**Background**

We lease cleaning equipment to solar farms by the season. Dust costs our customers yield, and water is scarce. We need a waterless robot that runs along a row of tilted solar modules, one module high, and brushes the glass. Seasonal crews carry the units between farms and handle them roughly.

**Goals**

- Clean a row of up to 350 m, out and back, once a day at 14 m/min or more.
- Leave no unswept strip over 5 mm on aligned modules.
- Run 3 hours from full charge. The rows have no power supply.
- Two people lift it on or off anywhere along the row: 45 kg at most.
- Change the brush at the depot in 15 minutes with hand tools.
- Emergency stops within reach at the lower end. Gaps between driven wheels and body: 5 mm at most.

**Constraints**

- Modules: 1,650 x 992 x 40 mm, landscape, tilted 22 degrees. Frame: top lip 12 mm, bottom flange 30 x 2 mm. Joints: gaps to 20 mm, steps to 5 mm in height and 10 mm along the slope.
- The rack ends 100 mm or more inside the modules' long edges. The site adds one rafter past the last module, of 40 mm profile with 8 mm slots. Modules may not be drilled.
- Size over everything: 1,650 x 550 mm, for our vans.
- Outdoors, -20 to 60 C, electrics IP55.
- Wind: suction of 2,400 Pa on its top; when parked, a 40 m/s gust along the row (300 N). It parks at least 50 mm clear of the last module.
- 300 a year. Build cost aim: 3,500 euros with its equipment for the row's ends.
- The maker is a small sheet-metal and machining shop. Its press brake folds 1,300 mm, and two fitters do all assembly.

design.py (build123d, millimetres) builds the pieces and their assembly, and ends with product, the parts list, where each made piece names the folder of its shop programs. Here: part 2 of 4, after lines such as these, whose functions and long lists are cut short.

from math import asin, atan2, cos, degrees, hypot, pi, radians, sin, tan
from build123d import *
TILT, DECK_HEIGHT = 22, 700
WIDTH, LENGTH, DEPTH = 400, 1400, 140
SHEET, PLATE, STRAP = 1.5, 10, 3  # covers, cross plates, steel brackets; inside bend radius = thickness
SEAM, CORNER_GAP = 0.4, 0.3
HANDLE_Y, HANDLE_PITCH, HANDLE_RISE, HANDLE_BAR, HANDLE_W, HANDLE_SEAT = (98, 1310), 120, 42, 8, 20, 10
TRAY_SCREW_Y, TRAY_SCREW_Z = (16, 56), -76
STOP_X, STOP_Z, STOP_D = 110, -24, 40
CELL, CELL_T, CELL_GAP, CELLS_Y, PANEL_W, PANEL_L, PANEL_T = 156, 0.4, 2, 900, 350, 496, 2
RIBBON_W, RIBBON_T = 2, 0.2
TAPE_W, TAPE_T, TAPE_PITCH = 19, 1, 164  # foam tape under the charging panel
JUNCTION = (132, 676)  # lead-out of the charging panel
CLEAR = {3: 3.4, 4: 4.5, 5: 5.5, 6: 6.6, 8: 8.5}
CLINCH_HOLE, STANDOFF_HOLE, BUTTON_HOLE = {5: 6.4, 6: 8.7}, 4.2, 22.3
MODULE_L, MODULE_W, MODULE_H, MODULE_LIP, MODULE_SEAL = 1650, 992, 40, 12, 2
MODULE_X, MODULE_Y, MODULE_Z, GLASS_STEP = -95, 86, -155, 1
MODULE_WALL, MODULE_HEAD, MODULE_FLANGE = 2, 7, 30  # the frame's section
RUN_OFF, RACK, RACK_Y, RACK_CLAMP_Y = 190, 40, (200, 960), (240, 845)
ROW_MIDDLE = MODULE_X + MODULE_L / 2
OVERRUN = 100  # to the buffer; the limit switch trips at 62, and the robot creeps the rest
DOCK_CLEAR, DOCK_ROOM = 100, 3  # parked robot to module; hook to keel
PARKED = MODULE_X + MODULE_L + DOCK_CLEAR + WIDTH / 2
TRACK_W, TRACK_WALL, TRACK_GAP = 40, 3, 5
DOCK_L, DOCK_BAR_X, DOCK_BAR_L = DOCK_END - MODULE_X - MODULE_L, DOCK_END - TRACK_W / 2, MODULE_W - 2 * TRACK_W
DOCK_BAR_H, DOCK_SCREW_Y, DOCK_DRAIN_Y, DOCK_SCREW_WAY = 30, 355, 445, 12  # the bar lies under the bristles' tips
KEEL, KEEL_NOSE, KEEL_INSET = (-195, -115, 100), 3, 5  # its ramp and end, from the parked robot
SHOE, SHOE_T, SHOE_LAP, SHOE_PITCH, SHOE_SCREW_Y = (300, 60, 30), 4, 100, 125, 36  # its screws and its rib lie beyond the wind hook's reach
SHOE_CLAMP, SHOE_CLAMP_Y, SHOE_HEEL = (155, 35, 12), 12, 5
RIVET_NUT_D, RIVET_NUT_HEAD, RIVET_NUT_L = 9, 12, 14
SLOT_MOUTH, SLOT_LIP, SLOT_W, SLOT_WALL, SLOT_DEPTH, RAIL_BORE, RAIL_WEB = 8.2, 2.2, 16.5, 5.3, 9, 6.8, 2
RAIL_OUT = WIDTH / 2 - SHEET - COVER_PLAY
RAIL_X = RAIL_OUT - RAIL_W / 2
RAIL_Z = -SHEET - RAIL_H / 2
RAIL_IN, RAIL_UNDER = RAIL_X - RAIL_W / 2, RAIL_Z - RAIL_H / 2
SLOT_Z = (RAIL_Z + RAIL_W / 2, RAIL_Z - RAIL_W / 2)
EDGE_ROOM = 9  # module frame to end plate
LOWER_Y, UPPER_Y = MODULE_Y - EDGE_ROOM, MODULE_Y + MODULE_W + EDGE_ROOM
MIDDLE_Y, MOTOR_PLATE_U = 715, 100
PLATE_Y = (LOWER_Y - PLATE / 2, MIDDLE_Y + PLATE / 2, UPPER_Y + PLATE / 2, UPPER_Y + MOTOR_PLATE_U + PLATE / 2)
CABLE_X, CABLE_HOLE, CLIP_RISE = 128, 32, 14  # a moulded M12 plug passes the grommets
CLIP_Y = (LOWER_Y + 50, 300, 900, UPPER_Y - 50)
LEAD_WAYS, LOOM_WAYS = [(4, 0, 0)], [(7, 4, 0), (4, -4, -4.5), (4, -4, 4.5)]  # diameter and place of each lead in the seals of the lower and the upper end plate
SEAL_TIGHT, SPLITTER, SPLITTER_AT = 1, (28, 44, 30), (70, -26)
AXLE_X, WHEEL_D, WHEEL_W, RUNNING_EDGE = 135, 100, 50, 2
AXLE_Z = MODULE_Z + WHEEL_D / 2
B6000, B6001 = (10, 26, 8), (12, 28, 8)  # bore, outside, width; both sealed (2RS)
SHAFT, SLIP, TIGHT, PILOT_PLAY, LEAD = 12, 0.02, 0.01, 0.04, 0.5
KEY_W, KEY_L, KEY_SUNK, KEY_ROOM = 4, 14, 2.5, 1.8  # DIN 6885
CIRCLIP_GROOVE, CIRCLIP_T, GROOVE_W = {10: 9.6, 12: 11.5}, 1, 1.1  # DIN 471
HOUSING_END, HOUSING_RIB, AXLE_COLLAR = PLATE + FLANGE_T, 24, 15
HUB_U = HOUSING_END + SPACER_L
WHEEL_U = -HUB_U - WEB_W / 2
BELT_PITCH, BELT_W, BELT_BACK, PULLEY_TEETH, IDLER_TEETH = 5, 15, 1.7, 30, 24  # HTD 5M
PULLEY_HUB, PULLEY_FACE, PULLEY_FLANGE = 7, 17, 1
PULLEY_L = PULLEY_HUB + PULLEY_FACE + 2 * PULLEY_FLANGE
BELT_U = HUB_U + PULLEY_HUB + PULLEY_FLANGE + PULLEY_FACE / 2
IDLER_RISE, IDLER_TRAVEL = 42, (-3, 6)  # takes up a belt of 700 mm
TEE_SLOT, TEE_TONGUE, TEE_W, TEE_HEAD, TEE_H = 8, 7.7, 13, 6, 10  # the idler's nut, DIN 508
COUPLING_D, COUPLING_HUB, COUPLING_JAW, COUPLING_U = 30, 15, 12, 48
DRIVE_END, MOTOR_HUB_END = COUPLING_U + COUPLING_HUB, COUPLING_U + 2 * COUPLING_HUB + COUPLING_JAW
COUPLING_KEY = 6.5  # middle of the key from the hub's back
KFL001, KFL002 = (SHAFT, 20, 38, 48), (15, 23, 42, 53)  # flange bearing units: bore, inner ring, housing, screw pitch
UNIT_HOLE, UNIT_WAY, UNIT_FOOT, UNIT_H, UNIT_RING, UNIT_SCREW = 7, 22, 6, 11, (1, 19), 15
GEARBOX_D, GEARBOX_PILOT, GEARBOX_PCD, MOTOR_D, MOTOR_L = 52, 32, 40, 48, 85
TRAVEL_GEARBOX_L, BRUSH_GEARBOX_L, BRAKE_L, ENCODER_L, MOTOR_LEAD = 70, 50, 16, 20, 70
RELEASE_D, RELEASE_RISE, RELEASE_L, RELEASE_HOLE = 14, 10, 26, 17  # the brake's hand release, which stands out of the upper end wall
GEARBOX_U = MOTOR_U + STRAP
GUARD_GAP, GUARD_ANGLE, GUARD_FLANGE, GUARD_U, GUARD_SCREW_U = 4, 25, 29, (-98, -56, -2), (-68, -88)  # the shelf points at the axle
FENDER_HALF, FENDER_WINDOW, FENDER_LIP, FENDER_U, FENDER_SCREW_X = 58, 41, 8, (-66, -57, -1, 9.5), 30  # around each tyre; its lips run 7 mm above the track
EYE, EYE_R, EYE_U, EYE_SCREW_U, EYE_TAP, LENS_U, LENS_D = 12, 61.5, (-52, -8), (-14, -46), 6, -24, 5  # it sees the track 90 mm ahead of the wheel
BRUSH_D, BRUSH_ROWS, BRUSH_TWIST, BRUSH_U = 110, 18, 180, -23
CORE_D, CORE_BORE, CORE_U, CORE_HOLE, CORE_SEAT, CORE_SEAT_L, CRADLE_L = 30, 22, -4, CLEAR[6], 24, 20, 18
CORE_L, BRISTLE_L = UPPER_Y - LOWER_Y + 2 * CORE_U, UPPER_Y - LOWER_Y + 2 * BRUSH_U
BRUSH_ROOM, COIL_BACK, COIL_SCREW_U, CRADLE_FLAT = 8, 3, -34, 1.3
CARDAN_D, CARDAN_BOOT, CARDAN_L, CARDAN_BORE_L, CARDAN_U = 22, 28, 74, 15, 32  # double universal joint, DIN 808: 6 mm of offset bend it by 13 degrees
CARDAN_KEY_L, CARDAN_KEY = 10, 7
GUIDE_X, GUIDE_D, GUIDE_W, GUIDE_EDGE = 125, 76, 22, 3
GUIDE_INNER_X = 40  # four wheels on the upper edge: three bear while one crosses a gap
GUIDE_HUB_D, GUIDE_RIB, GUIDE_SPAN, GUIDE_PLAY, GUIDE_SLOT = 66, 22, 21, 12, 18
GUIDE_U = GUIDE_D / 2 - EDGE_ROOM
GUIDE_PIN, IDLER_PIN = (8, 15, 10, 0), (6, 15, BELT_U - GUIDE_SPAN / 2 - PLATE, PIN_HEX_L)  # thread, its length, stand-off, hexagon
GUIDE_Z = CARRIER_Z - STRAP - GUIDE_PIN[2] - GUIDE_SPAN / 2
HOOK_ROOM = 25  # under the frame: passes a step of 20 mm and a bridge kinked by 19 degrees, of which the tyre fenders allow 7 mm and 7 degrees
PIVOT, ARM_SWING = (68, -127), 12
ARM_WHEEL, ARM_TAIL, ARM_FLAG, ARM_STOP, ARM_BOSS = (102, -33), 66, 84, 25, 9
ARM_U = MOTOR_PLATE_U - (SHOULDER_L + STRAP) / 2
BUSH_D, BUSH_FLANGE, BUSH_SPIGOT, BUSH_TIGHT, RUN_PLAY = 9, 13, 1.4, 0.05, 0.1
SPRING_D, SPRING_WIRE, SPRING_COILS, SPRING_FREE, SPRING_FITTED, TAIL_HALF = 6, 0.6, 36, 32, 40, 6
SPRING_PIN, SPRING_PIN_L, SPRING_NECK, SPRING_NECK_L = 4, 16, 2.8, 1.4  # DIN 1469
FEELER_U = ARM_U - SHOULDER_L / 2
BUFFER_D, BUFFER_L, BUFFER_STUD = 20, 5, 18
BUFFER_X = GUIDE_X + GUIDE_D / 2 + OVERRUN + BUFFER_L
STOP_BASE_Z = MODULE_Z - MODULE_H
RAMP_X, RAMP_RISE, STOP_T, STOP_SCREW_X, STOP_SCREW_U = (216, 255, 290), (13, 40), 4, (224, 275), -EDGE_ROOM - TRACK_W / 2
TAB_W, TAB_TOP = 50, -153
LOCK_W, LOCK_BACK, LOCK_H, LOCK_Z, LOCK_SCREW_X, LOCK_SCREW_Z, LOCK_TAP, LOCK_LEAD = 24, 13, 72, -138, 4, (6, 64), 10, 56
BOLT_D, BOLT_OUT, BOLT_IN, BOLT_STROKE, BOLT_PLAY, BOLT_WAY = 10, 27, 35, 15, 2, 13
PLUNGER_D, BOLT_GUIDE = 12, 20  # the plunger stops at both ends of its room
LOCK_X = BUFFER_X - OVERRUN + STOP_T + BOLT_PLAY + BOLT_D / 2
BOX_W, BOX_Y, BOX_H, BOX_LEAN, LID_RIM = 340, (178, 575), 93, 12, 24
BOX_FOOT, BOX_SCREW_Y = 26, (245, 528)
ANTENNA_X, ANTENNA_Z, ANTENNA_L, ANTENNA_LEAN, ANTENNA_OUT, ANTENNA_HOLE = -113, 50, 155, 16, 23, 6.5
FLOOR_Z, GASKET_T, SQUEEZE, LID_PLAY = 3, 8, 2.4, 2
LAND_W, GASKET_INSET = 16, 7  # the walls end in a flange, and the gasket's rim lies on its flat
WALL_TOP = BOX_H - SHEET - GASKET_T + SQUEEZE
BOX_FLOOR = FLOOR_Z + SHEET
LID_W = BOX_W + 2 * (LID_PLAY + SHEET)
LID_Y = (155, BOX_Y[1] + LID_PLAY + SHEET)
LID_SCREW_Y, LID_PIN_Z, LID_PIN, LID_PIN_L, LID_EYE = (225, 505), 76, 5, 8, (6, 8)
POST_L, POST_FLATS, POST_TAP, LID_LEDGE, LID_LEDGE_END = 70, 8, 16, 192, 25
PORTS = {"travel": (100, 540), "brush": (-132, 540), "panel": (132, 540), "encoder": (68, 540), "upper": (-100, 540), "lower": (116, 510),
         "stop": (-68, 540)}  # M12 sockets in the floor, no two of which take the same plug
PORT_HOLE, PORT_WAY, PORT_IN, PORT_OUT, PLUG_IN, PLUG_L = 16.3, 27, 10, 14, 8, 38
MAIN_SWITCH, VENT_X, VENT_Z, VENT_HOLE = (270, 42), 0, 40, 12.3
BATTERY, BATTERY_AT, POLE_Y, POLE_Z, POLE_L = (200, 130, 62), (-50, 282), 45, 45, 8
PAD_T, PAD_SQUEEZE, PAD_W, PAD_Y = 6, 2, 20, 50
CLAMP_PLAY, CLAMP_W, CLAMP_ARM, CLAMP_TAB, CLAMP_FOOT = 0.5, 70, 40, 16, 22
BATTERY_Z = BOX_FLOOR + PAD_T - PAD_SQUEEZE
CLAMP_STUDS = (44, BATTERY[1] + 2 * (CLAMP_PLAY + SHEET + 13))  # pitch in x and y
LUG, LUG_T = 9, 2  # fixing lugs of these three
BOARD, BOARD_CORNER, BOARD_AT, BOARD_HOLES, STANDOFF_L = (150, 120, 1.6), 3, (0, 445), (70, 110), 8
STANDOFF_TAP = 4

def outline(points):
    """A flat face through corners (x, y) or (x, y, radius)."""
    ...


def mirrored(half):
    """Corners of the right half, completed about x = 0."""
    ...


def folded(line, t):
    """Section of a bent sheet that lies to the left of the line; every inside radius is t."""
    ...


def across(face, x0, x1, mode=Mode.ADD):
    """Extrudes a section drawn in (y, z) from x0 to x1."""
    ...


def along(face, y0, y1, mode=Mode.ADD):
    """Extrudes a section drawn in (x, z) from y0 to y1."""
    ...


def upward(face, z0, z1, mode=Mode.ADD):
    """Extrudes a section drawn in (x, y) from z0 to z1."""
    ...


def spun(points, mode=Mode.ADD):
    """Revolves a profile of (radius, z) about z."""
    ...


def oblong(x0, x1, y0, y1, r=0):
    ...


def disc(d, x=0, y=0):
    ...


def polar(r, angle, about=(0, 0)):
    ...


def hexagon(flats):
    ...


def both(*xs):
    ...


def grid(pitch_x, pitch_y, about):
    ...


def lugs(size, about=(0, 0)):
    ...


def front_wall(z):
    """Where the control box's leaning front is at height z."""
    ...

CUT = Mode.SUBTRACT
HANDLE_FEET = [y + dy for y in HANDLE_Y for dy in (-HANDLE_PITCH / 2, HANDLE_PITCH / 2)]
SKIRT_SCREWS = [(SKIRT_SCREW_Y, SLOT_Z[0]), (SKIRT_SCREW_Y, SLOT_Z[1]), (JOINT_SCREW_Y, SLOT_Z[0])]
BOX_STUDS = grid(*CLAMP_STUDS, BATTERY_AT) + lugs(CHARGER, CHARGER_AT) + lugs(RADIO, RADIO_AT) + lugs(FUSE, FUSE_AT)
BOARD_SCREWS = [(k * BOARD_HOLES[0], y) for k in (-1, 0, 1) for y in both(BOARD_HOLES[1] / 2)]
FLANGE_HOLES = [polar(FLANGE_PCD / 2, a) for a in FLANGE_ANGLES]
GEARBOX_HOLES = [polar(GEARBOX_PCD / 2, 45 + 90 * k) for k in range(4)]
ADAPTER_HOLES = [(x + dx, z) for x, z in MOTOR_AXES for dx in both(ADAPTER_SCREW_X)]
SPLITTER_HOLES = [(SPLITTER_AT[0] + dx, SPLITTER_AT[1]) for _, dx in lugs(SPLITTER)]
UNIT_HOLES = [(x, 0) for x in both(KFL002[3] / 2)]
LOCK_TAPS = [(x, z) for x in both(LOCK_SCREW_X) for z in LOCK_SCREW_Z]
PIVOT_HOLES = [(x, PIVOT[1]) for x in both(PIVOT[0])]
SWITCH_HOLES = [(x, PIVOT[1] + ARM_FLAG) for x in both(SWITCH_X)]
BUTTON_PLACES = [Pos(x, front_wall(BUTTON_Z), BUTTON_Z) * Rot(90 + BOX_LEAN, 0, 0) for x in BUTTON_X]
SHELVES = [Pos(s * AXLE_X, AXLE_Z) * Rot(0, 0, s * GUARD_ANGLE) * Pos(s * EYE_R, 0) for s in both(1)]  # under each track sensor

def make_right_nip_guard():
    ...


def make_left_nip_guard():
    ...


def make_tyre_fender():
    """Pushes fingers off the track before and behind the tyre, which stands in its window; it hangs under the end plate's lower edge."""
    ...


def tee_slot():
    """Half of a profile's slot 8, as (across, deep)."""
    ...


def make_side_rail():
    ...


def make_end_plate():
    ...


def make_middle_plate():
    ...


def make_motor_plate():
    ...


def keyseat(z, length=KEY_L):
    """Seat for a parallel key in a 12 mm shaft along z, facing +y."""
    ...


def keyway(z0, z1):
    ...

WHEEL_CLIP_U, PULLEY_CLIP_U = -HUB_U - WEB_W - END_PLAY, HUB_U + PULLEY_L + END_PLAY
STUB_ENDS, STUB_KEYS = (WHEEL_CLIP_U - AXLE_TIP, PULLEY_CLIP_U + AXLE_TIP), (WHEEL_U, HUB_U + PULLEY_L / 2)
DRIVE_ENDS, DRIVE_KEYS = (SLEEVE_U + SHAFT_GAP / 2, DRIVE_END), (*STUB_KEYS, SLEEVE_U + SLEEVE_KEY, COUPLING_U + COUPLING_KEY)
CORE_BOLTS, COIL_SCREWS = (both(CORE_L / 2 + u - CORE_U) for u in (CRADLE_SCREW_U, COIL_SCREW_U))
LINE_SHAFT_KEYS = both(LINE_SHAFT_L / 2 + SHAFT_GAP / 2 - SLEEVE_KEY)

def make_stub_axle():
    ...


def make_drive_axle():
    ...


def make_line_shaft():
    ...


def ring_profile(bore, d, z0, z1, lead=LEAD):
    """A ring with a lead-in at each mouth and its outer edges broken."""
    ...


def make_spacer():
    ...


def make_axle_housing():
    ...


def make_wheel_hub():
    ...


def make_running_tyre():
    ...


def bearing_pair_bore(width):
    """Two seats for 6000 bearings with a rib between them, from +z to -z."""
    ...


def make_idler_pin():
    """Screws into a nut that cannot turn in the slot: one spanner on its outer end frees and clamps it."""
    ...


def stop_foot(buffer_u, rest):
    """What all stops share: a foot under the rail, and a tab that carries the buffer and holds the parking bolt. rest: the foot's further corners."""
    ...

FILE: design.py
def end_stop(side):
    """With a ramp for the sensing wheel; in the robot's upper end frame, OVERRUN short of the buffer."""
    under, zone, ramp_u = STOP_BASE_Z - STOP_T, 2 * STOP_T, FEELER_U + STOP_T / 2
    with BuildPart() as stop:
        stop_foot(GUIDE_U, [(RAMP_X[2], GUIDE_U + TAB_W / 2 + zone, 3), (RAMP_X[2], ramp_u - zone), (RAMP_X[0], ramp_u - zone)])
        across(folded([(STOP_BASE_Z + zone, ramp_u), (under, ramp_u), (under, ramp_u - 2 * zone)], STOP_T), RAMP_X[0], RAMP_X[2])
        upward(outline([(RAMP_X[0], under + zone), (RAMP_X[2], under + zone), (RAMP_X[2], STOP_BASE_Z + RAMP_RISE[1], 3), (RAMP_X[1], STOP_BASE_Z + RAMP_RISE[1], 8),
                        (RAMP_X[0], STOP_BASE_Z + RAMP_RISE[0])]), ramp_u - STOP_T, ramp_u)
        if side < 0:
            mirror(about=Plane.YZ, mode=Mode.REPLACE)
    return stop.part


def make_left_end_stop():
    return end_stop(1)


def make_right_end_stop():
    return end_stop(-1)


def lower_stop(side):
    """Meets the lower guide wheel as the upper one meets its buffer, so that neither drive nor gust slews the robot; in its lower end frame."""
    buffer_u = GUIDE_U + GUIDE_PLAY
    with BuildPart() as stop:
        stop_foot(buffer_u, [(BUFFER_X - TAB_W / 2, buffer_u + TAB_W / 2 + 2 * STOP_T, 10), (RAMP_X[0], -EDGE_ROOM, 10)])
        if side < 0:
            mirror(about=Plane.YZ, mode=Mode.REPLACE)
    return stop.part


def make_lower_left_stop():
    return lower_stop(-1)


def make_lower_right_stop():
    return lower_stop(1)


def box_tube(high, x0, x1):
    """Lies on z = 0."""
    across(oblong(*both(TRACK_W / 2), 0, high), x0, x1)
    across(oblong(*both(TRACK_W / 2 - TRACK_WALL), TRACK_WALL, high - TRACK_WALL), x0, x1, CUT)


def rivet_nut_head():
    return [(RIVET_NUT_HEAD / 2, 0), (RIVET_NUT_D / 2, (RIVET_NUT_HEAD - RIVET_NUT_D) / 2)]


def stop_holes(length):
    return [length - (RUN_OFF - MODULE_X - x) for x in STOP_SCREW_X]


def track_rail(length):
    """Carries on the module's frame, from whose edge x runs; two rivet nuts near its far end take a stop."""
    with BuildPart() as rail:
        box_tube(MODULE_H, TRACK_GAP, length)
        with Locations([Pos(x, 0) * Rot(180, 0, 0) for x in stop_holes(length)]):
            CounterSinkHole(RIVET_NUT_D / 2, RIVET_NUT_HEAD / 2, 2 * TRACK_WALL, 90)
    return rail.part


def make_dock_rail():
    return track_rail(DOCK_L)


def make_bay_rail():
    return track_rail(RUN_OFF)


def make_dock_bar():
    """Joins the dock's rails, and is screwed through its lower wall to the rack's last rafter."""
    with BuildPart() as bar:
        box_tube(DOCK_BAR_H, -DOCK_BAR_L / 2, DOCK_BAR_L / 2)
        for x in both(DOCK_SCREW_Y, DOCK_DRAIN_Y):
            upward(disc(CLEAR[6], x), 0, TRACK_WALL, CUT)
        for x in both(DOCK_SCREW_Y):
            upward(disc(DOCK_SCREW_WAY, x), TRACK_WALL, DOCK_BAR_H, CUT)
    return bar.part


def make_keel():
    """Takes up the wind hook's room in the dock, so that a gust cannot lift the bolts out."""
    (nose, knee, end), deep = KEEL, HOOK_ROOM - DOCK_ROOM
    with BuildPart() as keel:
        upward(outline([(nose, 0), (nose, -KEEL_NOSE), (knee, -deep, 20), (end, -deep, 3), (end, 0)]), 0, PLATE)
    return keel.part


def make_rail_shoe():
    """An angle, welded under a rail and clamped under the module's frame; with three holes it serves all four corners."""
    length, wide, deep = SHOE
    with BuildPart() as shoe:
        across(folded([(wide, -deep), (wide, 0), (0, 0)], SHOE_T), -length / 2, length / 2)
        for k in (-1, 0, 1):
            upward(disc(CLEAR[6], k * SHOE_PITCH, SHOE_SCREW_Y), -SHOE_T, 0, CUT)
    return shoe.part


def make_shoe_clamp():
    """Stands on the shoe with its heel and squeezes the frame's flange with its toe: the module is not drilled."""
    length, wide, high = SHOE_CLAMP
    with BuildPart() as clamp:
        upward(oblong(*both(length / 2), SHOE_CLAMP_Y, SHOE_CLAMP_Y + wide), 0, high)
        upward(oblong(*both(length / 2), SHOE_CLAMP_Y, SHOE_CLAMP_Y + wide - SHOE_HEEL), 0, MODULE_WALL, CUT)
        for x in both(SHOE_PITCH / 2):
            upward(disc(6, x, SHOE_SCREW_Y), 0, high, CUT)
    return clamp.part


# ---------------------------------------------------------------- control box
def make_box_tub():
    half, front = BOX_W / 2 - SHEET, front_wall(WALL_TOP)
    with BuildPart() as tub:
        across(folded([(front + LAND_W, WALL_TOP), (front, WALL_TOP), (front_wall(FLOOR_Z), FLOOR_Z), (BOX_Y[1], FLOOR_Z), (BOX_Y[1], WALL_TOP), (BOX_Y[1] - LAND_W, WALL_TOP)], SHEET), -half, half)
        with Locations(BUTTON_PLACES):
            Cylinder(BUTTON_HOLE / 2, 4 * SHEET, mode=CUT)
        for d, x, z in ((ANTENNA_HOLE, ANTENNA_X, ANTENNA_Z), (VENT_HOLE, VENT_X, VENT_Z)):
            along(disc(d, x, z), BOX_Y[1] - SHEET, BOX_Y[1], CUT)
        with BuildSketch(Plane.XY.offset(FLOOR_Z)):
            with Locations(list(PORTS.values())):
                Circle(PORT_HOLE / 2)
            with Locations(BOX_STUDS):
                Circle(2)
            with Locations(BOARD_AT), Locations(BOARD_SCREWS):
                Circle(STANDOFF_HOLE / 2)
        extrude(amount=SHEET, mode=CUT)
    return tub.part


def box_side(side):
    half, zone = BOX_W / 2, 2 * SHEET
    land = front_wall(WALL_TOP) + LAND_W + CORNER_GAP, BOX_Y[1] - LAND_W - CORNER_GAP
    with BuildPart() as wall:
        along(folded([(half - SHEET, 2 * zone), (half - SHEET, 0), (half + BOX_FOOT, 0)], SHEET), *BOX_Y)
        across(outline([(front_wall(zone), zone), (BOX_Y[1], zone), (BOX_Y[1], WALL_TOP), (front_wall(WALL_TOP), WALL_TOP)]), half - SHEET, half)
        across(oblong(land[0] - SHEET, land[1] + SHEET, WALL_TOP - zone - 1, WALL_TOP), half - SHEET, half, CUT)  # bend reliefs, welded shut
        along(folded([(half, WALL_TOP - 2 * zone), (half, WALL_TOP), (half - LAND_W, WALL_TOP)], SHEET), *land)
        for y in BOX_SCREW_Y:
            upward(disc(CLEAR[6], RAIL_X, y), 0, SHEET, CUT)
        if side > 0:
            across(disc(BUTTON_HOLE, *MAIN_SWITCH), half - SHEET, half, CUT)
            for y in LID_SCREW_Y:
                upward(disc(5, RAIL_X, y), 0, SHEET, CUT)
        else:
            for y in LID_SCREW_Y:
                across(disc(LID_PIN, y, LID_PIN_Z), half - SHEET, half, CUT)
            mirror(about=Plane.YZ, mode=Mode.REPLACE)
    return wall.part


def make_left_box_side():
    return box_side(-1)


def make_right_box_side():
    return box_side(1)


def make_box_lid():
    """Its left rim hooks on two pins. Two screws draw the ledge of its right rim down onto posts, which set the gasket's squeeze."""
    half, zone, hem = LID_W / 2, 2 * SHEET, BOX_H - LID_RIM
    ledge, y0, y1 = POST_L + 2 * SHEET, LID_SCREW_Y[0] - LID_LEDGE_END, LID_SCREW_Y[1] + LID_LEDGE_END
    eye, seat, r = LID_EYE[0] / 2, LID_PIN_Z - LID_PIN / 2, CLEAR[5] / 2
    with BuildPart() as lid:
        along(folded([(half, hem), (half, BOX_H), (-half, BOX_H), (-half, hem)], SHEET), *LID_Y)
        for y, way in zip(LID_Y, (1, -1)):
            across(oblong(y, y + way * zone, BOX_H - zone, BOX_H), -half, half, CUT)
            across(folded([(y + way * 2 * zone, BOX_H), (y, BOX_H), (y, BOX_H - 2 * zone)][::way], SHEET), zone - half, half - zone)
            along(oblong(*both(half - SHEET - CORNER_GAP), hem, BOX_H - zone), *sorted((y, y + way * SHEET)))
        across(oblong(y0 - SHEET, y1 + SHEET, hem, ledge + zone), half - SHEET, half, CUT)
        along(folded([(LID_LEDGE, ledge), (half, ledge), (half, ledge + 2 * zone)], SHEET), y0, y1)
        for y in LID_SCREW_Y:
            across(oblong(y - eye, y + eye, seat, seat + LID_EYE[1], eye), -half, SHEET - half, CUT)
            upward(oblong(RAIL_X - r - 1, RAIL_X + r + 1, y - r, y + r, r), ledge - SHEET, ledge, CUT)
    return lid.part


def gasket_corners():
    half = BOX_W / 2 - GASKET_INSET
    return mirrored([(half, front_wall(WALL_TOP) + GASKET_INSET, 4), (half, BOX_Y[1] - GASKET_INSET, 4)])


def make_lid_gasket():
    """Soft closed-cell EPDM over the whole lid: its rim seals, and the rest keeps the sun's heat from the battery."""
    with BuildPart() as gasket:
        upward(outline(gasket_corners()), 0, GASKET_T)
    return gasket.part


def make_battery_clamp():
    x, y, top = BATTERY[0] / 2 + CLAMP_PLAY, BATTERY[1] / 2 + CLAMP_PLAY, BATTERY_Z - BOX_FLOOR + BATTERY[2]
    toe = y + SHEET + CLAMP_FOOT
    with BuildPart() as clamp:
        across(folded([(-toe, 0), (-y, 0), (-y, top), (y, top), (y, 0), (toe, 0)], SHEET), -CLAMP_W / 2, CLAMP_W / 2)
        along(folded([(-x, top - CLAMP_TAB), (-x, top), (x, top), (x, top - CLAMP_TAB)], SHEET), -CLAMP_ARM / 2, CLAMP_ARM / 2)
        for hole in grid(*CLAMP_STUDS, (0, 0)):
            upward(disc(CLEAR[4] + 0.5, *hole), 0, SHEET, CUT)
    return clamp.part


def make_battery_pad():
    with BuildPart() as pad:
        upward(oblong(*both(BATTERY[0] / 2 - 5), *both(PAD_W / 2), 3), 0, PAD_T)
    return pad.part


def make_main_board():
    with BuildPart() as board:
        with BuildSketch():
            RectangleRounded(*BOARD[:2], BOARD_CORNER)
            with Locations(BOARD_SCREWS):
                Circle(1.6, mode=CUT)
        extrude(amount=BOARD[2])
    return board.part


# ---------------------------------------------------------------- standard parts
def socket_screw(d, length, head, key):
    """head: its profile from the shank round to the axis."""
    with BuildPart() as screw:
        spun([(0, -length), (0.38 * d, -length), (d / 2, 0.12 * d - length), (d / 2, 0)] + head)
        upward(hexagon(key), head[-1][1] * 0.45, head[-1][1], CUT)
    return screw.part


def cap_screw(d, length):
    head, key = {4: (7, 3), 5: (8.5, 4), 6: (10, 5)}[d]
    return socket_screw(d, length, [(head / 2, 0), (head / 2, d, 0.4), (0, d)], key)


def button_screw(d, length):
    head, high, key = {3: (5.7, 1.65, 2), 4: (7.6, 2.2, 2.5), 5: (9.5, 2.75, 3), 6: (10.5, 3.3, 4)}[d]
    return socket_screw(d, length, [(head / 2, 0), (head / 2, 0.15 * high), (0.4 * head, 0.65 * high), (0.22 * head, high), (0, high)], key)


def hexagon_screw(d, length, flats, high):
    with BuildPart() as screw:
        spun([(0, -length), (0.4 * d, -length), (d / 2, 0.1 * d - length), (d / 2, 0), (0, 0)])
        upward(hexagon(flats), 0, high)
    return screw.part


def set_screw(length):
    with BuildPart() as screw:
        spun([(0, -length), (1.5, -length), (2, 0.5 - length), (2, 0), (0, 0)])
        upward(hexagon(2), -2, 0, CUT)
    return screw.part


def nut(d, flats, high, collar=0):
    with BuildPart() as part:
        upward(hexagon(flats), 0, high)
        if collar:
            upward(disc(0.92 * flats), high, collar)
        upward(disc(d), 0, high + collar, CUT)
    return part.part


def turned(points):
    with BuildPart() as part:
        spun(points)
    return part.part


def tube(bore, d, z0, z1):
    return turned([(bore / 2, z0), (d / 2, z0), (d / 2, z1), (bore / 2, z1)])


def clinch_nut(d):
    (body, high), shank = {5: (8.7, 2), 6: (11, 4)}[d], CLINCH_HOLE[d] / 2
    return turned([(d / 2, -0.9), (shank, -0.9), (shank, 0), (body / 2, 0), (body / 2, high), (d / 2, high)])


def clinch_stud(d, length):
    return turned([(0, 0), (d / 2, 0), (d / 2, length - LEAD), (d / 2 - LEAD, length), (0, length)])


def make_rivet_nut():  # its upset collar is left out
    return turned([(3, 0), *rivet_nut_head(), (RIVET_NUT_D / 2, RIVET_NUT_L), (3, RIVET_NUT_L)])


def make_lid_post():
    with BuildPart() as post:
        upward(hexagon(POST_FLATS), 0, POST_L)
        for z in (0, POST_L - POST_TAP):
            upward(disc(5), z, z + POST_TAP, CUT)
    return post.part


def make_standoff():
    r, floor = STANDOFF_HOLE / 2, STANDOFF_L - STANDOFF_TAP
    return turned([(0, 0), (r, 0), (r, STANDOFF_L), (1.5, STANDOFF_L), (1.5, floor), (0, floor)])


def bearing(bore, outside, width):
    """Inner and outer ring."""
    split = bore + 0.32 * (outside - bore)
    return turned(ring_profile(bore, split, 0, width, 0.3)), turned(ring_profile(split + 0.1, outside, 0, width, 0.3))


def make_circlip(d):
    groove = CIRCLIP_GROOVE[d]
    with BuildPart() as clip:
        with BuildSketch():
            with Locations((0, 0.4)):
                Circle(groove / 2 + 1.5)
            with Locations((0, -groove / 2 - 1)):
                RectangleRounded(7, 3.6, 1)
            Circle(groove / 2, mode=CUT)
            with Locations((0, -groove / 2)):
                Rectangle(1, 8, mode=CUT)
        extrude(amount=CIRCLIP_T)
    return clip.part


def make_key(length=KEY_L):
    with BuildPart() as key:
        along(oblong(-KEY_W / 2, KEY_W / 2, -length / 2, length / 2, KEY_W / 2), SHAFT / 2 - KEY_SUNK, KEY_TOP)
    return key.part


def make_slot_nut():
    with BuildPart() as part:
        along(outline(mirrored([(5.3, -7.5), (7.9, -4.9), (7.9, -SLOT_LIP), (3.95, -SLOT_LIP), (3.95, -0.5)])), -8, 8)
        upward(disc(6), -7.5, 0, CUT)
        upward(disc(3, 0, 5.5), -SLOT_DEPTH, -7.5)  # the spring ball that keeps it in its place on the slot's floor
    return part.part


def make_idler_nut():
    with BuildPart() as part:
        along(outline(mirrored([(TEE_W / 2, -TEE_HEAD), (TEE_W / 2, 0), (TEE_TONGUE / 2, 0), (TEE_TONGUE / 2, TEE_H - TEE_HEAD)])), *sorted(both(TEE_W / 2)))
        upward(disc(IDLER_PIN[0]), -TEE_HEAD, TEE_H, CUT)
    return part.part


def make_spring_pin():
    """Its neck, which takes the spring's hook, lies about z = 0."""
    r, neck, half = SPRING_PIN / 2, SPRING_NECK / 2, SPRING_NECK_L / 2
    tip = SPRING_PIN_L - 3 * half
    return turned([(0, -3 * half), (r, -3 * half, 0.5), (r, -half), (neck, -half), (neck, half), (r, half), (r, tip - 0.4), (r - 0.4, tip), (0, tip)])


def make_cable_clip():
    with BuildPart() as clip:
        along(outline(mirrored([(7.5, -SLOT_LIP - 2), (7.5, -SLOT_LIP), (4, -SLOT_LIP), (4, 0), (8, 0), (8, 2), (4, 5)])), -5, 5)
        along(disc(22, 0, CLIP_RISE), -5, 5)
        along(disc(18, 0, CLIP_RISE), -5, 5, CUT)
    return clip.part


def grommet_rim(d=CABLE_HOLE):
    r = d / 2
    return [(r + 2, -2, 1), (r + 2, 0), (r, 0), (r, PLATE), (r + 2, PLATE), (r + 2, PLATE + 2, 1)]


def make_grommet():
    r = CABLE_HOLE / 2 - 3
    return turned([(r, -2, 1), *grommet_rim(), (r, PLATE + 2, 1)])


def cable_seal(ways):  # the slits by which the leads are laid in are left out
    with BuildPart() as seal:
        spun([(0, -2), *grommet_rim(CABLE_HOLE + SEAL_TIGHT), (0, PLATE + 2)])
        for hole in ways:
            upward(disc(*hole), -2, PLATE + 2, CUT)
    return seal.part


def make_handle():
    half = HANDLE_PITCH / 2
    outside, inside = half + HANDLE_W / 2, half - HANDLE_W / 2
    with BuildPart() as handle:
        along(outline(mirrored([(outside, HANDLE_RISE, 26), (outside, 0), (inside, 0), (inside, HANDLE_RISE - HANDLE_BAR, 16)])), -HANDLE_W / 2, HANDLE_W / 2)
        fillet([edge for edge in handle.edges() if abs(edge.center().Y) > 1 and edge.center().Z > 1], 3.5)
        for x in both(half):
            upward(disc(CLEAR[6], x), 0, HANDLE_SEAT, CUT)
            upward(disc(11, x), HANDLE_SEAT, HANDLE_RISE, CUT)
    return handle.part


# ---------------------------------------------------------------- bought drive units
KEY_TOP = SHAFT / 2 - KEY_SUNK + KEY_W


def tip_radius(teeth):
    return teeth * BELT_PITCH / pi / 2 - 0.57


def toothed_rim(teeth, middle, flanged=True):
    r, side = tip_radius(teeth), PULLEY_FACE / 2 + (0 if flanged else PULLEY_FLANGE)
    upward(disc(2 * r).cut(*[disc(3.1, *polar(r - 0.65, 360 * k / teeth)) for k in range(teeth)]).face(), middle - side, middle + side)
    if flanged:
        for z in (middle - side - PULLEY_FLANGE, middle + side):
            upward(disc(2 * r + 5), z, z + PULLEY_FLANGE)


def make_pulley(flanged=True):
    with BuildPart() as pulley:
        upward(disc(35), 0, PULLEY_HUB)
        toothed_rim(PULLEY_TEETH, BELT_U - HUB_U, flanged)
        upward(disc(SHAFT), 0, PULLEY_L, CUT)
        keyway(0, PULLEY_L)
    return pulley.part


def make_idler():
    with BuildPart() as idler:
        upward(disc(30), -GUIDE_W / 2, GUIDE_W / 2)
        toothed_rim(IDLER_TEETH, 0)
        spun([(0, GUIDE_W / 2)] + bearing_pair_bore(GUIDE_W) + [(0, -GUIDE_W / 2)], CUT)
    return idler.part


def make_belt():
    r, idler = tip_radius(PULLEY_TEETH), tip_radius(IDLER_TEETH)
    rise = degrees(atan2(IDLER_RISE, AXLE_X) - asin((r - idler) / hypot(AXLE_X, IDLER_RISE)))
    wraps = [((AXLE_X, 0), r, -90, 90 - rise), ((0, IDLER_RISE), idler, 90 - rise, 90 + rise), ((-AXLE_X, 0), r, 90 + rise, 270)]

    def loop(out):
        arcs = [[polar(radius + out, a, centre) for a in (a0, (a0 + a1) / 2, a1)] for centre, radius, a0, a1 in wraps]
        return [edge for arc, after in zip(arcs, arcs[1:] + arcs[:1]) for edge in (Edge.make_three_point_arc(*arc), Edge.make_line(arc[2], after[0]))]

    with BuildPart() as belt:
        with BuildSketch():
            add(Face(Wire(loop(BELT_BACK)), [Wire(loop(0))]))
            with Locations([span @ (s / span.length) for span in loop(-0.5)[1::2] for s in range(3 * BELT_PITCH, int(span.length) - 2 * BELT_PITCH, BELT_PITCH)]):
                Circle(1.5)  # teeth on the free spans only
        extrude(amount=BELT_W / 2, both=True)
    return belt.part


def jaws(angles, spread, z0, z1):
    for a in angles:
        wedge = outline([(0, 0), polar(COUPLING_D, a - spread / 2), polar(COUPLING_D, a + spread / 2)])
        upward((wedge & disc(COUPLING_D)).face().cut(disc(14)).face(), z0, z1)


def make_coupling_hub():
    with BuildPart() as hub:
        spun(ring_profile(SHAFT, COUPLING_D, 0, COUPLING_HUB))
        jaws((45, 225), 60, COUPLING_HUB - 1, COUPLING_HUB + COUPLING_JAW - 1)
        keyway(0, COUPLING_HUB)
        along(disc(4, 0, COUPLING_KEY), 0, COUPLING_D, CUT)
    return hub.part


def make_coupling_spider():
    with BuildPart() as spider:
        jaws((0, 90, 180, 270), 30, 1, COUPLING_JAW - 1)
        upward(disc(14), 1, COUPLING_JAW - 1)
    return spider.part


def make_universal_joint():  # drawn straight and in one piece with its boot
    """A set screw holds it on the motor's shaft; its other hub slides on the journal's key."""
    bore, hub, boot, deep = SHAFT / 2, CARDAN_D / 2, CARDAN_BOOT / 2, CARDAN_BORE_L
    end = [(0, deep), (bore, deep), (bore, LEAD), (bore + LEAD, 0), (hub, 0), (hub, deep), (boot, deep + 6)]
    with BuildPart() as joint:
        spun(end + [(r, CARDAN_L - z) for r, z in reversed(end)])
        for z in (0, CARDAN_L - deep):
            keyway(z, z + deep)
        along(disc(4, 0, CARDAN_L - CARDAN_KEY), 0, CARDAN_D, CUT)
    return joint.part


def gear_motor(gearbox, cap):
    """cap: length of the cover over brake and encoder."""
    end = gearbox + MOTOR_L
    with BuildPart() as motor:
        upward(disc(GEARBOX_PILOT - PILOT_PLAY), -3, 0)
        spun([(0, 0), (GEARBOX_D / 2, 0, 0.5), (GEARBOX_D / 2, gearbox, 1), (MOTOR_D / 2, gearbox), (MOTOR_D / 2, end, 2), (0, end)])
        if cap:
            spun([(0, end), (MOTOR_D / 2 - 3, end), (MOTOR_D / 2 - 3, end + cap, 3), (0, end + cap)])
            along(disc(8, 0, end + cap - ENCODER_L / 2), 0, MOTOR_D / 2 + 5)
        along(disc(12, 0, gearbox + MOTOR_LEAD), 0, MOTOR_D / 2 + 5)
        upward(disc(SHAFT + 0.05), -3, 20, CUT)
        for hole in GEARBOX_HOLES:
            upward(disc(5, *hole), 0, 10, CUT)
    return motor.part


def motor_shaft(tip_u, key_u, key_length):
    tip = tip_u - GEARBOX_U
    with BuildPart() as shaft:
        spun([(0, tip), (SHAFT / 2 - LEAD, tip), (SHAFT / 2, tip + LEAD), (SHAFT / 2, 20), (0, 20)])
        keyseat(key_u - GEARBOX_U, key_length)
    return shaft.part


def make_brake_release():
    with BuildPart() as knob:
        upward(disc(RELEASE_D), 0, RELEASE_L - 12)
        upward(oblong(-2, 2, *both(RELEASE_D / 2 - 0.5), 1), RELEASE_L - 12, RELEASE_L)
    return knob.part


def flange_unit(bore, ring_d, d, pitch):
    """Housing and inner ring of a two-bolt flange bearing unit."""
    with BuildPart() as housing:
        with BuildSketch():
            Circle(d / 2)
            SlotCenterToCenter(pitch, 15)
        extrude(amount=UNIT_FOOT)
        spun([(0, 0), (d / 2 - 2, 0), (d / 2 - 2, UNIT_H, 2), (0, UNIT_H)])
        upward(disc(ring_d + 0.1), 0, UNIT_H, CUT)
        for x in both(pitch / 2):
            upward(disc(UNIT_HOLE, x), 0, UNIT_FOOT, CUT)
    with BuildPart() as ring:
        spun(ring_profile(bore + SLIP, ring_d, *UNIT_RING))
        along(disc(4, 0, UNIT_SCREW), 0, ring_d, CUT)
    return housing.part, ring.part


def make_parking_lock():
    seat = PLATE - GUIDE_U
    with BuildPart() as case:
        upward(oblong(*both(LOCK_W / 2), seat, LOCK_BACK, 2), 0, LOCK_H)
        along(disc(8, 0, LOCK_LEAD), LOCK_BACK, LOCK_BACK + 6)
        upward(disc(BOLT_D + RUN_PLAY), 0, BOLT_GUIDE, CUT)
        upward(disc(PLUNGER_D + RUN_PLAY), BOLT_GUIDE, BOLT_IN + BOLT_STROKE, CUT)
        for x, z in LOCK_TAPS:
            along(disc(5, x, z), seat, seat + LOCK_TAP, CUT)
    return case.part


def make_parking_bolt():
    r = BOLT_D / 2
    return turned([(0, -BOLT_OUT), (r - 1, -BOLT_OUT), (r, 1 - BOLT_OUT), (r, BOLT_GUIDE), (PLUNGER_D / 2, BOLT_GUIDE), (PLUNGER_D / 2, BOLT_IN), (0, BOLT_IN)])

def make_bristle_spiral():  # rows of filament as solid blades
    root, tip, step = CORE_D / 2 + COIL_BACK + 1, BRUSH_D / 2, 360 / BRUSH_ROWS
    star = outline([polar(r, step * (k + f)) for k in range(BRUSH_ROWS) for r, f in ((root, 0), (tip, 0.2), (tip, 0.8))])
    with BuildPart() as spiral:
        add(Solid.extrude_linear_with_rotation(Pos(0, 0, -BRISTLE_L / 2) * star, (0, 0, 0), (0, 0, BRISTLE_L), BRUSH_TWIST))
        Cylinder(CORE_D / 2, BRISTLE_L, mode=CUT)
        for z in COIL_SCREWS:  # an eye at each end of the coil's steel back
            along(disc(CLEAR[4], 0, z), 0, BRUSH_D, CUT)
            along(disc(9, 0, z), CORE_D / 2 + COIL_BACK, BRUSH_D, CUT)
    return spiral.part


# ---------------------------------------------------------------- bought electrics
BUTTON_BACK, ELBOW_H, ELBOW_L = 32, 19, 28


def button_body(collar, high):
    """22 mm panel device: collar on the panel, threaded barrel and terminal end behind it."""
    return turned([(0, -BUTTON_BACK), (9.5, -BUTTON_BACK), (9.5, -14), (11, -14), (11, 0), (collar / 2, 0), (collar / 2, high, 1), (0, high)])


def make_stop_button():
    """Its contacts lie in a sealed body that ends in an M12 socket."""
    with BuildPart() as button:
        add(button_body(30, 12))
        upward(disc(12), -BUTTON_BACK, PLUG_IN + 1 - BUTTON_BACK, CUT)
    return button.part


def button_head(d, z0, z1, edge):
    return turned([(0, z0), (d / 2, z0), (d / 2, z1, edge), (0, z1)])


def make_switch_knob():
    with BuildPart() as knob:
        upward(disc(22), 6, 10)
        upward(oblong(-3, 3, -11, 11, 2), 10, 20)
    return knob.part


def make_antenna():
    with BuildPart() as antenna:
        spun([(0, -10), (3.175, -10), (3.175, 0), (6, 0), (6, 12), (5, 13), (5, ANTENNA_OUT), (0, ANTENNA_OUT)])
        with Locations((0, 0, ANTENNA_OUT)):
            Sphere(7)
        whip = outline([(0, 0), (5, 0), (5, 55), (4, 65), (3, ANTENNA_L, 2.5), (0, ANTENNA_L)])
        revolve(Pos(0, 0, ANTENNA_OUT) * whip, Axis((0, 0, ANTENNA_OUT), (0, 1, 0)))
    return antenna.part


def make_port():  # the coded insert is left out
    """M12 panel socket to IEC 61076-2, with its O-ring under the hexagon and a thread M16 for the lock nut."""
    with BuildPart() as port:
        spun([(0, -PORT_IN), (8, -PORT_IN), (8, 0), (7.5, 0), (7.5, PORT_OUT), (6, PORT_OUT), (6, PORT_OUT - PLUG_IN - 1), (0, PORT_OUT - PLUG_IN - 1)])
        upward(hexagon(19), 0, 3.5)
    return port.part


def make_plug():
    return turned([(0, -PLUG_IN), (6, -PLUG_IN), (6, 0), (8, 0), (8, 10), (7, 11), (7, PLUG_L - 14), (4.5, PLUG_L), (0, PLUG_L)])


def make_angled_plug():
    with BuildPart() as plug:
        spun([(0, -PLUG_IN), (6, -PLUG_IN), (6, 0), (8, 0), (8, 10), (7, 11), (7, ELBOW_H + 7, 3), (0, ELBOW_H + 7)])
        across(disc(11, 0, ELBOW_H), 0, ELBOW_L)
    return plug.part


def make_track_sensor():
    with BuildPart() as sensor:
        upward(oblong(*both(EYE / 2), 0, EYE, 1), *EYE_U)
        along(disc(LENS_D, 0, LENS_U), -1, 0)
        for u in EYE_SCREW_U:
            along(disc(3, 0, u), 0, EYE_TAP, CUT)
    return sensor.part


def make_battery():
    with BuildPart() as pack:
        upward(oblong(*both(BATTERY[0] / 2), *both(BATTERY[1] / 2), 4), 0, BATTERY[2])
        fillet(pack.faces().sort_by(Axis.Z)[-1].edges(), 2)
        for y in both(POLE_Y):
            across(disc(12, y, POLE_Z), BATTERY[0] / 2, BATTERY[0] / 2 + POLE_L)
    return pack.part


def cased_unit(size):
    """A potted unit with a fixing lug at each end."""
    w, length, high = size
    with BuildPart() as unit:
        upward(oblong(*both(w / 2), *both(length / 2 + 2 * LUG - 3), 4), 0, LUG_T)
        upward(oblong(*both(w / 2), *both(length / 2), 3), LUG_T, high)
        for hole in lugs(size):
            upward(disc(CLEAR[4] + 0.5, *hole), 0, LUG_T, CUT)
    return unit.part


def make_charging_panel():
    x, y = JUNCTION[0], JUNCTION[1] - CELLS_Y
    with BuildPart() as panel:
        upward(oblong(*both(PANEL_W / 2), *both(PANEL_L / 2), 8), 0, PANEL_T)
        upward(oblong(x - 20, x + 20, y - 15, y + 15, 3), -16, 0)
    return panel.part


def make_panel_tape():
    with BuildPart() as tape:
        upward(oblong(*both(TAPE_W / 2), *both(PANEL_L / 2 - 8)), 0, TAPE_T)
    return tape.part


def make_solar_cell():
    h, corner = CELL / 2, 12
    with BuildPart() as cell:
        upward(outline(mirrored([(h - corner, -h), (h, corner - h), (h, h - corner), (h - corner, h)])), 0, CELL_T)
        for x in both(CELL / 4):
            upward(oblong(x - RIBBON_W / 2, x + RIBBON_W / 2, -h, h), CELL_T, CELL_T + RIBBON_T)
    return cell.part


# ---------------------------------------------------------------- the module table that the robot works on
ROBOT = Pos(0, 0, DECK_HEIGHT) * Rot(TILT, 0, 0)


def make_module_frame():
    x0, x1, y0, y1 = MODULE_X, MODULE_X + MODULE_L, MODULE_Y, MODULE_Y + MODULE_W
    with BuildPart() as frame:
        upward(oblong(x0, x1, y0, y1), STOP_BASE_Z, MODULE_Z)
        for inset, z0, z1 in ((MODULE_FLANGE, 0, MODULE_WALL), (MODULE_WALL, MODULE_WALL, MODULE_H - MODULE_HEAD), (MODULE_LIP, MODULE_WALL, MODULE_H)):
            upward(oblong(x0 + inset, x1 - inset, y0 + inset, y1 - inset), STOP_BASE_Z + z0, STOP_BASE_Z + z1, CUT)
    return frame.part


def laminate(inset, mode=Mode.ADD):
    top = MODULE_Z - GLASS_STEP - CELL_T
    upward(oblong(*both(MODULE_L / 2 - inset), *both(MODULE_W / 2 - inset)), top - 4, top, mode)


def make_module_glass():
    with BuildPart() as glass:
        laminate(MODULE_LIP + MODULE_SEAL)
    return glass.part


def make_module_seal():  # the frame's groove is left out
    with BuildPart() as seal:
        laminate(MODULE_LIP)
        laminate(MODULE_LIP + MODULE_SEAL, CUT)
    return seal.part


def make_module_cells():  # sixty cells with their ribbons, drawn on the glass
    pitch = CELL + 4
    with BuildPart() as cells:
        with BuildSketch(Plane.XY.offset(MODULE_Z - GLASS_STEP)):
            with GridLocations(pitch, pitch, 10, 6):
                Rectangle(CELL, CELL)
            with GridLocations(0, pitch, 1, 6):
                Rectangle(9 * pitch, 2)
            with Locations((4.5 * pitch, 0)):
                Rectangle(2, 5 * pitch)
        extrude(amount=-CELL_T)
    return cells.part


def make_rack():
    h, under = RACK / 2, STOP_BASE_Z - RACK / 2
    side = [(h, -h)] + [(h - deep, y) for y, deep in reversed(mirrored(tee_slot()))]
    bar = outline([polar(hypot(x, y), degrees(atan2(y, x)) + 90 * k) for k in range(4) for x, y in side])
    sides = [ROW_MIDDLE - MODULE_L / 2 - 10, ROW_MIDDLE + MODULE_L / 2 + 10, DOCK_BAR_X]
    heads = [(ROBOT * Pos(0, y, under - 8)).position for y in (RACK_Y[0] + 26, RACK_Y[1] - 20)]
    with BuildPart() as rack:
        for x in sides:
            extrude(ROBOT * (Plane.XZ.offset(-RACK_Y[0]) * (Pos(x, under) * bar)), RACK_Y[1] - RACK_Y[0], dir=(0, cos(radians(TILT)), sin(radians(TILT))))
            for head in heads:
                upward(Pos(x, head.Y) * bar, RACK, head.Z)
            along(Pos(x, h) * bar, heads[0].Y - 150, heads[1].Y + 150)
        for x, way in zip(sides, (-1, 1)):
            with Locations([ROBOT * Pos(x + way * 1, y, STOP_BASE_Z + 11) for y in RACK_CLAMP_Y]):
                Box(22, 30, 24)
        for head in heads:
            for x0, x1 in zip(sides, sides[1:]):
                across(Pos(head.Y, h) * bar, x0 + h, x1 - h)
    return rack.part


# ---------------------------------------------------------------- places
def at(x, y, z):
    return list((ROBOT * Pos(x, y, z)).position)


def way(x, y, z):
    return list((Rot(TILT, 0, 0) * Pos(x, y, z)).position)


FACING = {"+x": Rot(0, 90, 0), "-x": Rot(0, -90, 0), "+y": Rot(0, 0, 180) * Rot(90, 0, 0), "-y": Rot(90, 0, 0), "+z": Rot(0, 0, 0), "-z": Rot(0, 180, 0)}
FLIP, RADIAL = FACING["-z"], Rot(-90, 0, 0)  # RADIAL turns z to the +y of a shaft, where its keys lie


def on(x, y, z, facing="+z"):
    """A place on the robot, with its z facing that way."""
    return ROBOT * Pos(x, y, z) * FACING[facing]


def on_sides(x, spots):
    """Places on the right and then the left side, facing outward; a negative x faces them inward."""
    return [on(side * abs(x), y, z, "+x" if side * x > 0 else "-x") for side in (1, -1) for y, z in spots]


def up(z):
    return Pos(0, 0, z)


ENDS = LOWER, UPPER = on(0, LOWER_Y, 0, "-y"), on(0, UPPER_Y, 0, "+y")
MIDDLE, MOTOR_PLATE = on(0, MIDDLE_Y, 0, "+y"), UPPER * up(MOTOR_PLATE_U)
AXLES = [on(x, y, AXLE_Z, facing) for x in both(AXLE_X) for y, facing in ((LOWER_Y, "-y"), (UPPER_Y, "+y"))]  # right lower, right upper, left lower, left upper
JOURNALS = [end * Pos(0, AXLE_Z) for end in ENDS]
DRIVEN = [AXLES[1], JOURNALS[1]]
BRUSH_UNITS = [p * up(PLATE) for p in JOURNALS]
SPAN_MIDDLE = (LOWER_Y + UPPER_Y) / 2
LINE_SHAFT, BRUSH = on(AXLE_X, SPAN_MIDDLE, AXLE_Z, "+y"), on(0, SPAN_MIDDLE, AXLE_Z, "+y")
STEADY = on(AXLE_X, MIDDLE_Y + PLATE, AXLE_Z, "+y")
GUIDES = [end * Pos(x, GUIDE_Z, GUIDE_U + play) * Rot(90, 0, 0) for end, xs, play in ((LOWER, GUIDE_X, GUIDE_PLAY), (UPPER, GUIDE_X, 0), (UPPER, GUIDE_INNER_X, 0)) for x in both(xs)]
IDLERS = [end * Pos(0, AXLE_Z + IDLER_RISE, BELT_U) for end in ENDS]
ARMS = [UPPER * Pos(*PIVOT_HOLES[0], ARM_U), UPPER * Pos(*PIVOT_HOLES[1], ARM_U + STRAP) * FLIP]  # left, right
FEELERS = [UPPER * Pos(x, PIVOT[1] + ARM_WHEEL[1], FEELER_U) for x in both(PIVOT[0] + ARM_WHEEL[0])]
SPRINGS = [UPPER * Pos(s * (PIVOT[0] + TAIL_HALF), PIVOT[1] + ARM_TAIL, ARM_U + STRAP / 2) * Rot(0, s * 90, 0) for s in (1, -1)]
# The four corners of the row, in this order: upper left, upper right, lower left, lower right. They belong at the ends of the whole row
CORNERS = [(x, y, out, inward) for y, inward in ((MODULE_Y + MODULE_W, -1), (MODULE_Y, 1)) for x, out in ((MODULE_X, -1), (MODULE_X + MODULE_L, 1))]
TRACK_RAILS = [on(x, y + inward * TRACK_W / 2, STOP_BASE_Z) * Rot(0, 0, 90 - 90 * out) for x, y, out, inward in CORNERS]
SHOES, SHOE_CLAMPS = ([on(x - out * (SHOE[0] / 2 - SHOE_LAP + more), y, STOP_BASE_Z) * Rot(0, 0, 90 - 90 * inward) for x, y, out, inward in CORNERS] for more in (0, SHOE_PITCH / 2))
RIVET_NUTS = [p * Pos(x, 0) for p, length in zip(TRACK_RAILS, (RUN_OFF, DOCK_L) * 2) for x in stop_holes(length)]
DOCK_SEATS = [on(DOCK_BAR_X, SPAN_MIDDLE + y, STOP_BASE_Z) for y in both(DOCK_SCREW_Y)]
END_STOPS = [on(x, y, 0, facing) for y, facing in ((UPPER_Y, "+y"), (LOWER_Y, "-y")) for x in (0, PARKED - OVERRUN)]
BUFFERS = [p * Pos(out * inward * BUFFER_X, GUIDE_Z, GUIDE_U + play) * Rot(0, -90 * out * inward, 0) for p, (*_, out, inward), play in zip(END_STOPS, CORNERS, (0, 0, GUIDE_PLAY, GUIDE_PLAY))]
LOCKS = [on(LOCK_X, UPPER_Y + GUIDE_U, LOCK_Z), on(LOCK_X, LOWER_Y - GUIDE_U, LOCK_Z) * Rot(0, 0, 180)]
EYES = [end * shelf for shelf in SHELVES for end in ENDS]
GUARD_SEATS = [end * Pos(x, RAIL_UNDER, u) * Rot(90, 0, 0) for x in both(RAIL_X) for end in ENDS for u in GUARD_SCREW_U]
FENDERS = [end * Pos(x, -DEPTH) for end in ENDS for x in both(AXLE_X)]
FENDER_SEATS = [p * Pos(x, 0, PLATE / 2) * Rot(90, 0, 0) for p in FENDERS for x in both(FENDER_SCREW_X)]
STOP_BUTTONS = [on(x, 0, STOP_Z, "-y") for x in both(STOP_X)]
START, LAMP = (ROBOT * place for place in BUTTON_PLACES)
SWITCH = on(BOX_W / 2, *MAIN_SWITCH, "+x")
ANTENNA = on(ANTENNA_X, BOX_Y[1], ANTENNA_Z, "+y")
VENT = on(VENT_X, BOX_Y[1], VENT_Z, "+y")
COUPLING_HUBS = [DRIVEN[0] * up(COUPLING_U), DRIVEN[0] * up(MOTOR_HUB_END) * FLIP]
CARDAN = DRIVEN[1] * up(CARDAN_U)
KEYS = ([p * up(z) for p in AXLES[:2] for z in STUB_KEYS] + [p * up(z) for p in AXLES[2:] for z in STUB_KEYS] + [p * up(DRIVE_KEYS[2]) for p in AXLES[:2]]
        + [LINE_SHAFT * up(z) for z in LINE_SHAFT_KEYS] + [hub * up(COUPLING_KEY) for hub in COUPLING_HUBS])

if __name__ == "__main__":
    inner_6000, outer_6000 = bearing(*B6000)
    inner_6001, outer_6001 = bearing(*B6001)
    steady_housing, steady_ring = flange_unit(*KFL001)
    brush_housing, brush_ring = flange_unit(*KFL002)
    axle_bearings = [p * up(z) for p in AXLES for z in (-HOUSING_END, HOUSING_END - B6001[2])]
    pin_bearings = [p * up(z) for p in GUIDES + IDLERS for z in (-GUIDE_SPAN / 2, GUIDE_SPAN / 2 - B6000[2])]
    pin_seats = [p * up(-GUIDE_SPAN / 2 - GUIDE_PIN[2] - STRAP) * FLIP for p in GUIDES]
    tray_screws = [(y, TRAY_SCREW_Z) for y in TRAY_SCREW_Y]
    lid_posts = [on(RAIL_X, y, SHEET) for y in LID_SCREW_Y]
    handle_feet = [(y, SLOT_Z[0]) for y in HANDLE_FEET]
    box_feet = [(x, y) for x in both(RAIL_X) for y in BOX_SCREW_Y]
    board_posts = [(BOARD_AT[0] + x, BOARD_AT[1] + y) for x, y in BOARD_SCREWS]
    switches = [UPPER * Pos(x, y) for x, y in SWITCH_HOLES]
    ports = {name: on(x, y, FLOOR_Z, "-z") for name, (x, y) in PORTS.items()}
    adapter_seats = [UPPER * Pos(x, y, GEARBOX_U) for x, y in ADAPTER_HOLES]
    unit_seats = [p * Pos(x, y, UNIT_FOOT) for p in BRUSH_UNITS for x, y in UNIT_HOLES]
    port, plug = make_port(), make_plug()

    def copies(piece, places):
        return [place * piece for place in places]

    assembly = Compound(children=[
        make_rack(),  # Rack-1
        ROBOT * make_module_frame(),  # Module frame-1
        on(ROW_MIDDLE, SPAN_MIDDLE, 0) * make_module_glass(),  # Module glass-1
        on(ROW_MIDDLE, SPAN_MIDDLE, 0) * make_module_seal(),  # Module seal-1
        on(ROW_MIDDLE, SPAN_MIDDLE, 0) * make_module_cells(),  # Module cells-1
        *copies(make_bay_rail(), TRACK_RAILS[::2]),  # Bay rail
        *copies(make_dock_rail(), TRACK_RAILS[1::2]),  # Dock rail
        on(DOCK_BAR_X, SPAN_MIDDLE, STOP_BASE_Z) * Rot(0, 0, 90) * make_dock_bar(),  # Dock bar-1
        *copies(make_keel(), [on(PARKED, y, STOP_BASE_Z, "-y") for y in (MODULE_Y + MODULE_W - KEEL_INSET, MODULE_Y + KEEL_INSET + PLATE)]),  # Keel
        *copies(make_rail_shoe(), SHOES),  # Rail shoe
        *copies(make_shoe_clamp(), SHOE_CLAMPS),  # Shoe clamp
        *copies(button_screw(6, 16), [p * Pos(x, SHOE_SCREW_Y, -SHOE_T) * FLIP for p in SHOE_CLAMPS for x in both(SHOE_PITCH / 2)]),  # Shoe screw
        *copies(button_screw(6, 10), [p * up(TRACK_WALL) for p in DOCK_SEATS]),  # Dock screw
        *copies(make_rivet_nut(), RIVET_NUTS),  # Rivet nut
        END_STOPS[0] * make_left_end_stop(),  # Left end stop-1
        END_STOPS[1] * make_right_end_stop(),  # Right end stop-1
        END_STOPS[2] * make_lower_left_stop(),  # Lower left stop-1
        END_STOPS[3] * make_lower_right_stop(),  # Lower right stop-1
        *copies(turned([(0, -BUFFER_STUD), (3, -BUFFER_STUD), (3, 0), (BUFFER_D / 2, 0), (BUFFER_D / 2, BUFFER_L, 1), (0, BUFFER_L)]), BUFFERS),  # Buffer
        *copies(nut(6, 10, 5.2, 7), [p * up(-STOP_T) * FLIP for p in BUFFERS]),  # Buffer nut
        *copies(button_screw(6, 16), [p * up(-STOP_T) * FLIP for p in RIVET_NUTS]),  # End stop screw

        *copies(make_side_rail(), [on(RAIL_X, 0, RAIL_Z), on(-RAIL_X, 0, RAIL_Z, "-z")]),  # Side rail
        *copies(make_end_plate(), ENDS),  # End plate
        MIDDLE * make_middle_plate(),  # Middle plate-1
        MOTOR_PLATE * make_motor_plate(),  # Motor plate-1
        *copies(cap_screw(5, 35), on_sides(RAIL_OUT - SLOT_DEPTH, [(y, z) for y in PLATE_Y for z in SLOT_Z])),  # Frame screw
        *copies(make_slot_nut(), on_sides(RAIL_OUT, handle_feet + SKIRT_SCREWS) + [on(x, y, -SHEET) for x, y in box_feet] + GUARD_SEATS + DOCK_SEATS),  # Slot nut
        *copies(make_grommet(), [p * Pos(x, RAIL_Z) for p in (MIDDLE, MOTOR_PLATE) for x in both(CABLE_X)]),  # Grommet
        *copies(cable_seal(LEAD_WAYS), [LOWER * Pos(x, RAIL_Z) for x in both(CABLE_X)]),  # Lead grommet
        *copies(cable_seal(LOOM_WAYS), [UPPER * Pos(s * CABLE_X, RAIL_Z) * Rot(0, 0, 90 - 90 * s) for s in both(1)]),  # Loom grommet
        *copies(make_cable_clip(), on_sides(-RAIL_IN, [(y, SLOT_Z[0]) for y in CLIP_Y])),  # Cable clip
        LOWER * Pos(*SPLITTER_AT) * Rot(0, 180, 90) * cased_unit(SPLITTER),  # Lower splitter-1
        UPPER * Pos(*SPLITTER_AT) * Rot(0, 180, 90) * cased_unit(SPLITTER),  # Upper splitter-1
        *copies(cap_screw(4, 10), [p * Pos(x, y, -LUG_T) * FLIP for p in ENDS for x, y in SPLITTER_HOLES]),  # Splitter screw
        *copies(make_right_nip_guard(), ENDS),  # Right nip guard
        *copies(make_left_nip_guard(), ENDS),  # Left nip guard
        *copies(button_screw(6, 10), [p * up(SHEET) for p in GUARD_SEATS]),  # Guard screw
        *copies(make_track_sensor(), [p * Pos(0, SHEET) for p in EYES]),  # Track sensor
        *copies(button_screw(3, 6), [p * up(u) * Rot(90, 0, 0) for p in EYES for u in EYE_SCREW_U]),  # Sensor screw
        *copies(make_tyre_fender(), FENDERS),  # Tyre fender
        *copies(button_screw(4, 10), [p * up(SHEET) for p in FENDER_SEATS]),  # Fender screw

        *copies(make_axle_housing(), AXLES),  # Axle housing
        *copies(cap_screw(5, 14), [p * Pos(x, y, HOUSING_END) for p in AXLES for x, y in FLANGE_HOLES]),  # Housing screw
        *copies(outer_6001, axle_bearings),  # Axle bearing outer ring
        *copies(inner_6001, axle_bearings),  # Axle bearing inner ring
        *copies(make_drive_axle(), AXLES[:2]),  # Drive axle
        *copies(make_stub_axle(), AXLES[2:]),  # Stub axle
        *copies(make_spacer(), [p * up(z) for p in AXLES for z in (-HUB_U, HOUSING_END)]),  # Spacer
        *copies(make_key(), KEYS),  # Key
        *copies(make_wheel_hub(), [p * up(WHEEL_U) for p in AXLES]),  # Wheel hub
        *copies(make_running_tyre(), [p * up(WHEEL_U) for p in AXLES]),  # Running tyre
        *copies(make_pulley(), [p * up(HUB_U) for p in AXLES[:2]]),  # Pulley
        *copies(make_pulley(flanged=False), [p * up(HUB_U) for p in AXLES[2:]]),  # Plain pulley
        *copies(make_circlip(SHAFT), [p * up(z) for p in AXLES for z in (WHEEL_CLIP_U - CIRCLIP_T, PULLEY_CLIP_U)]),  # Axle circlip
        *copies(make_belt(), [p * up(BELT_U) for p in JOURNALS]),  # Timing belt
        *copies(make_idler(), IDLERS),  # Idler pulley
        *copies(make_idler_pin(), [p * up(PLATE - BELT_U) for p in IDLERS]),  # Idler pin
        *copies(make_idler_nut(), [p * up(-BELT_U) for p in IDLERS]),  # Idler nut
        LINE_SHAFT * make_line_shaft(),  # Line shaft-1
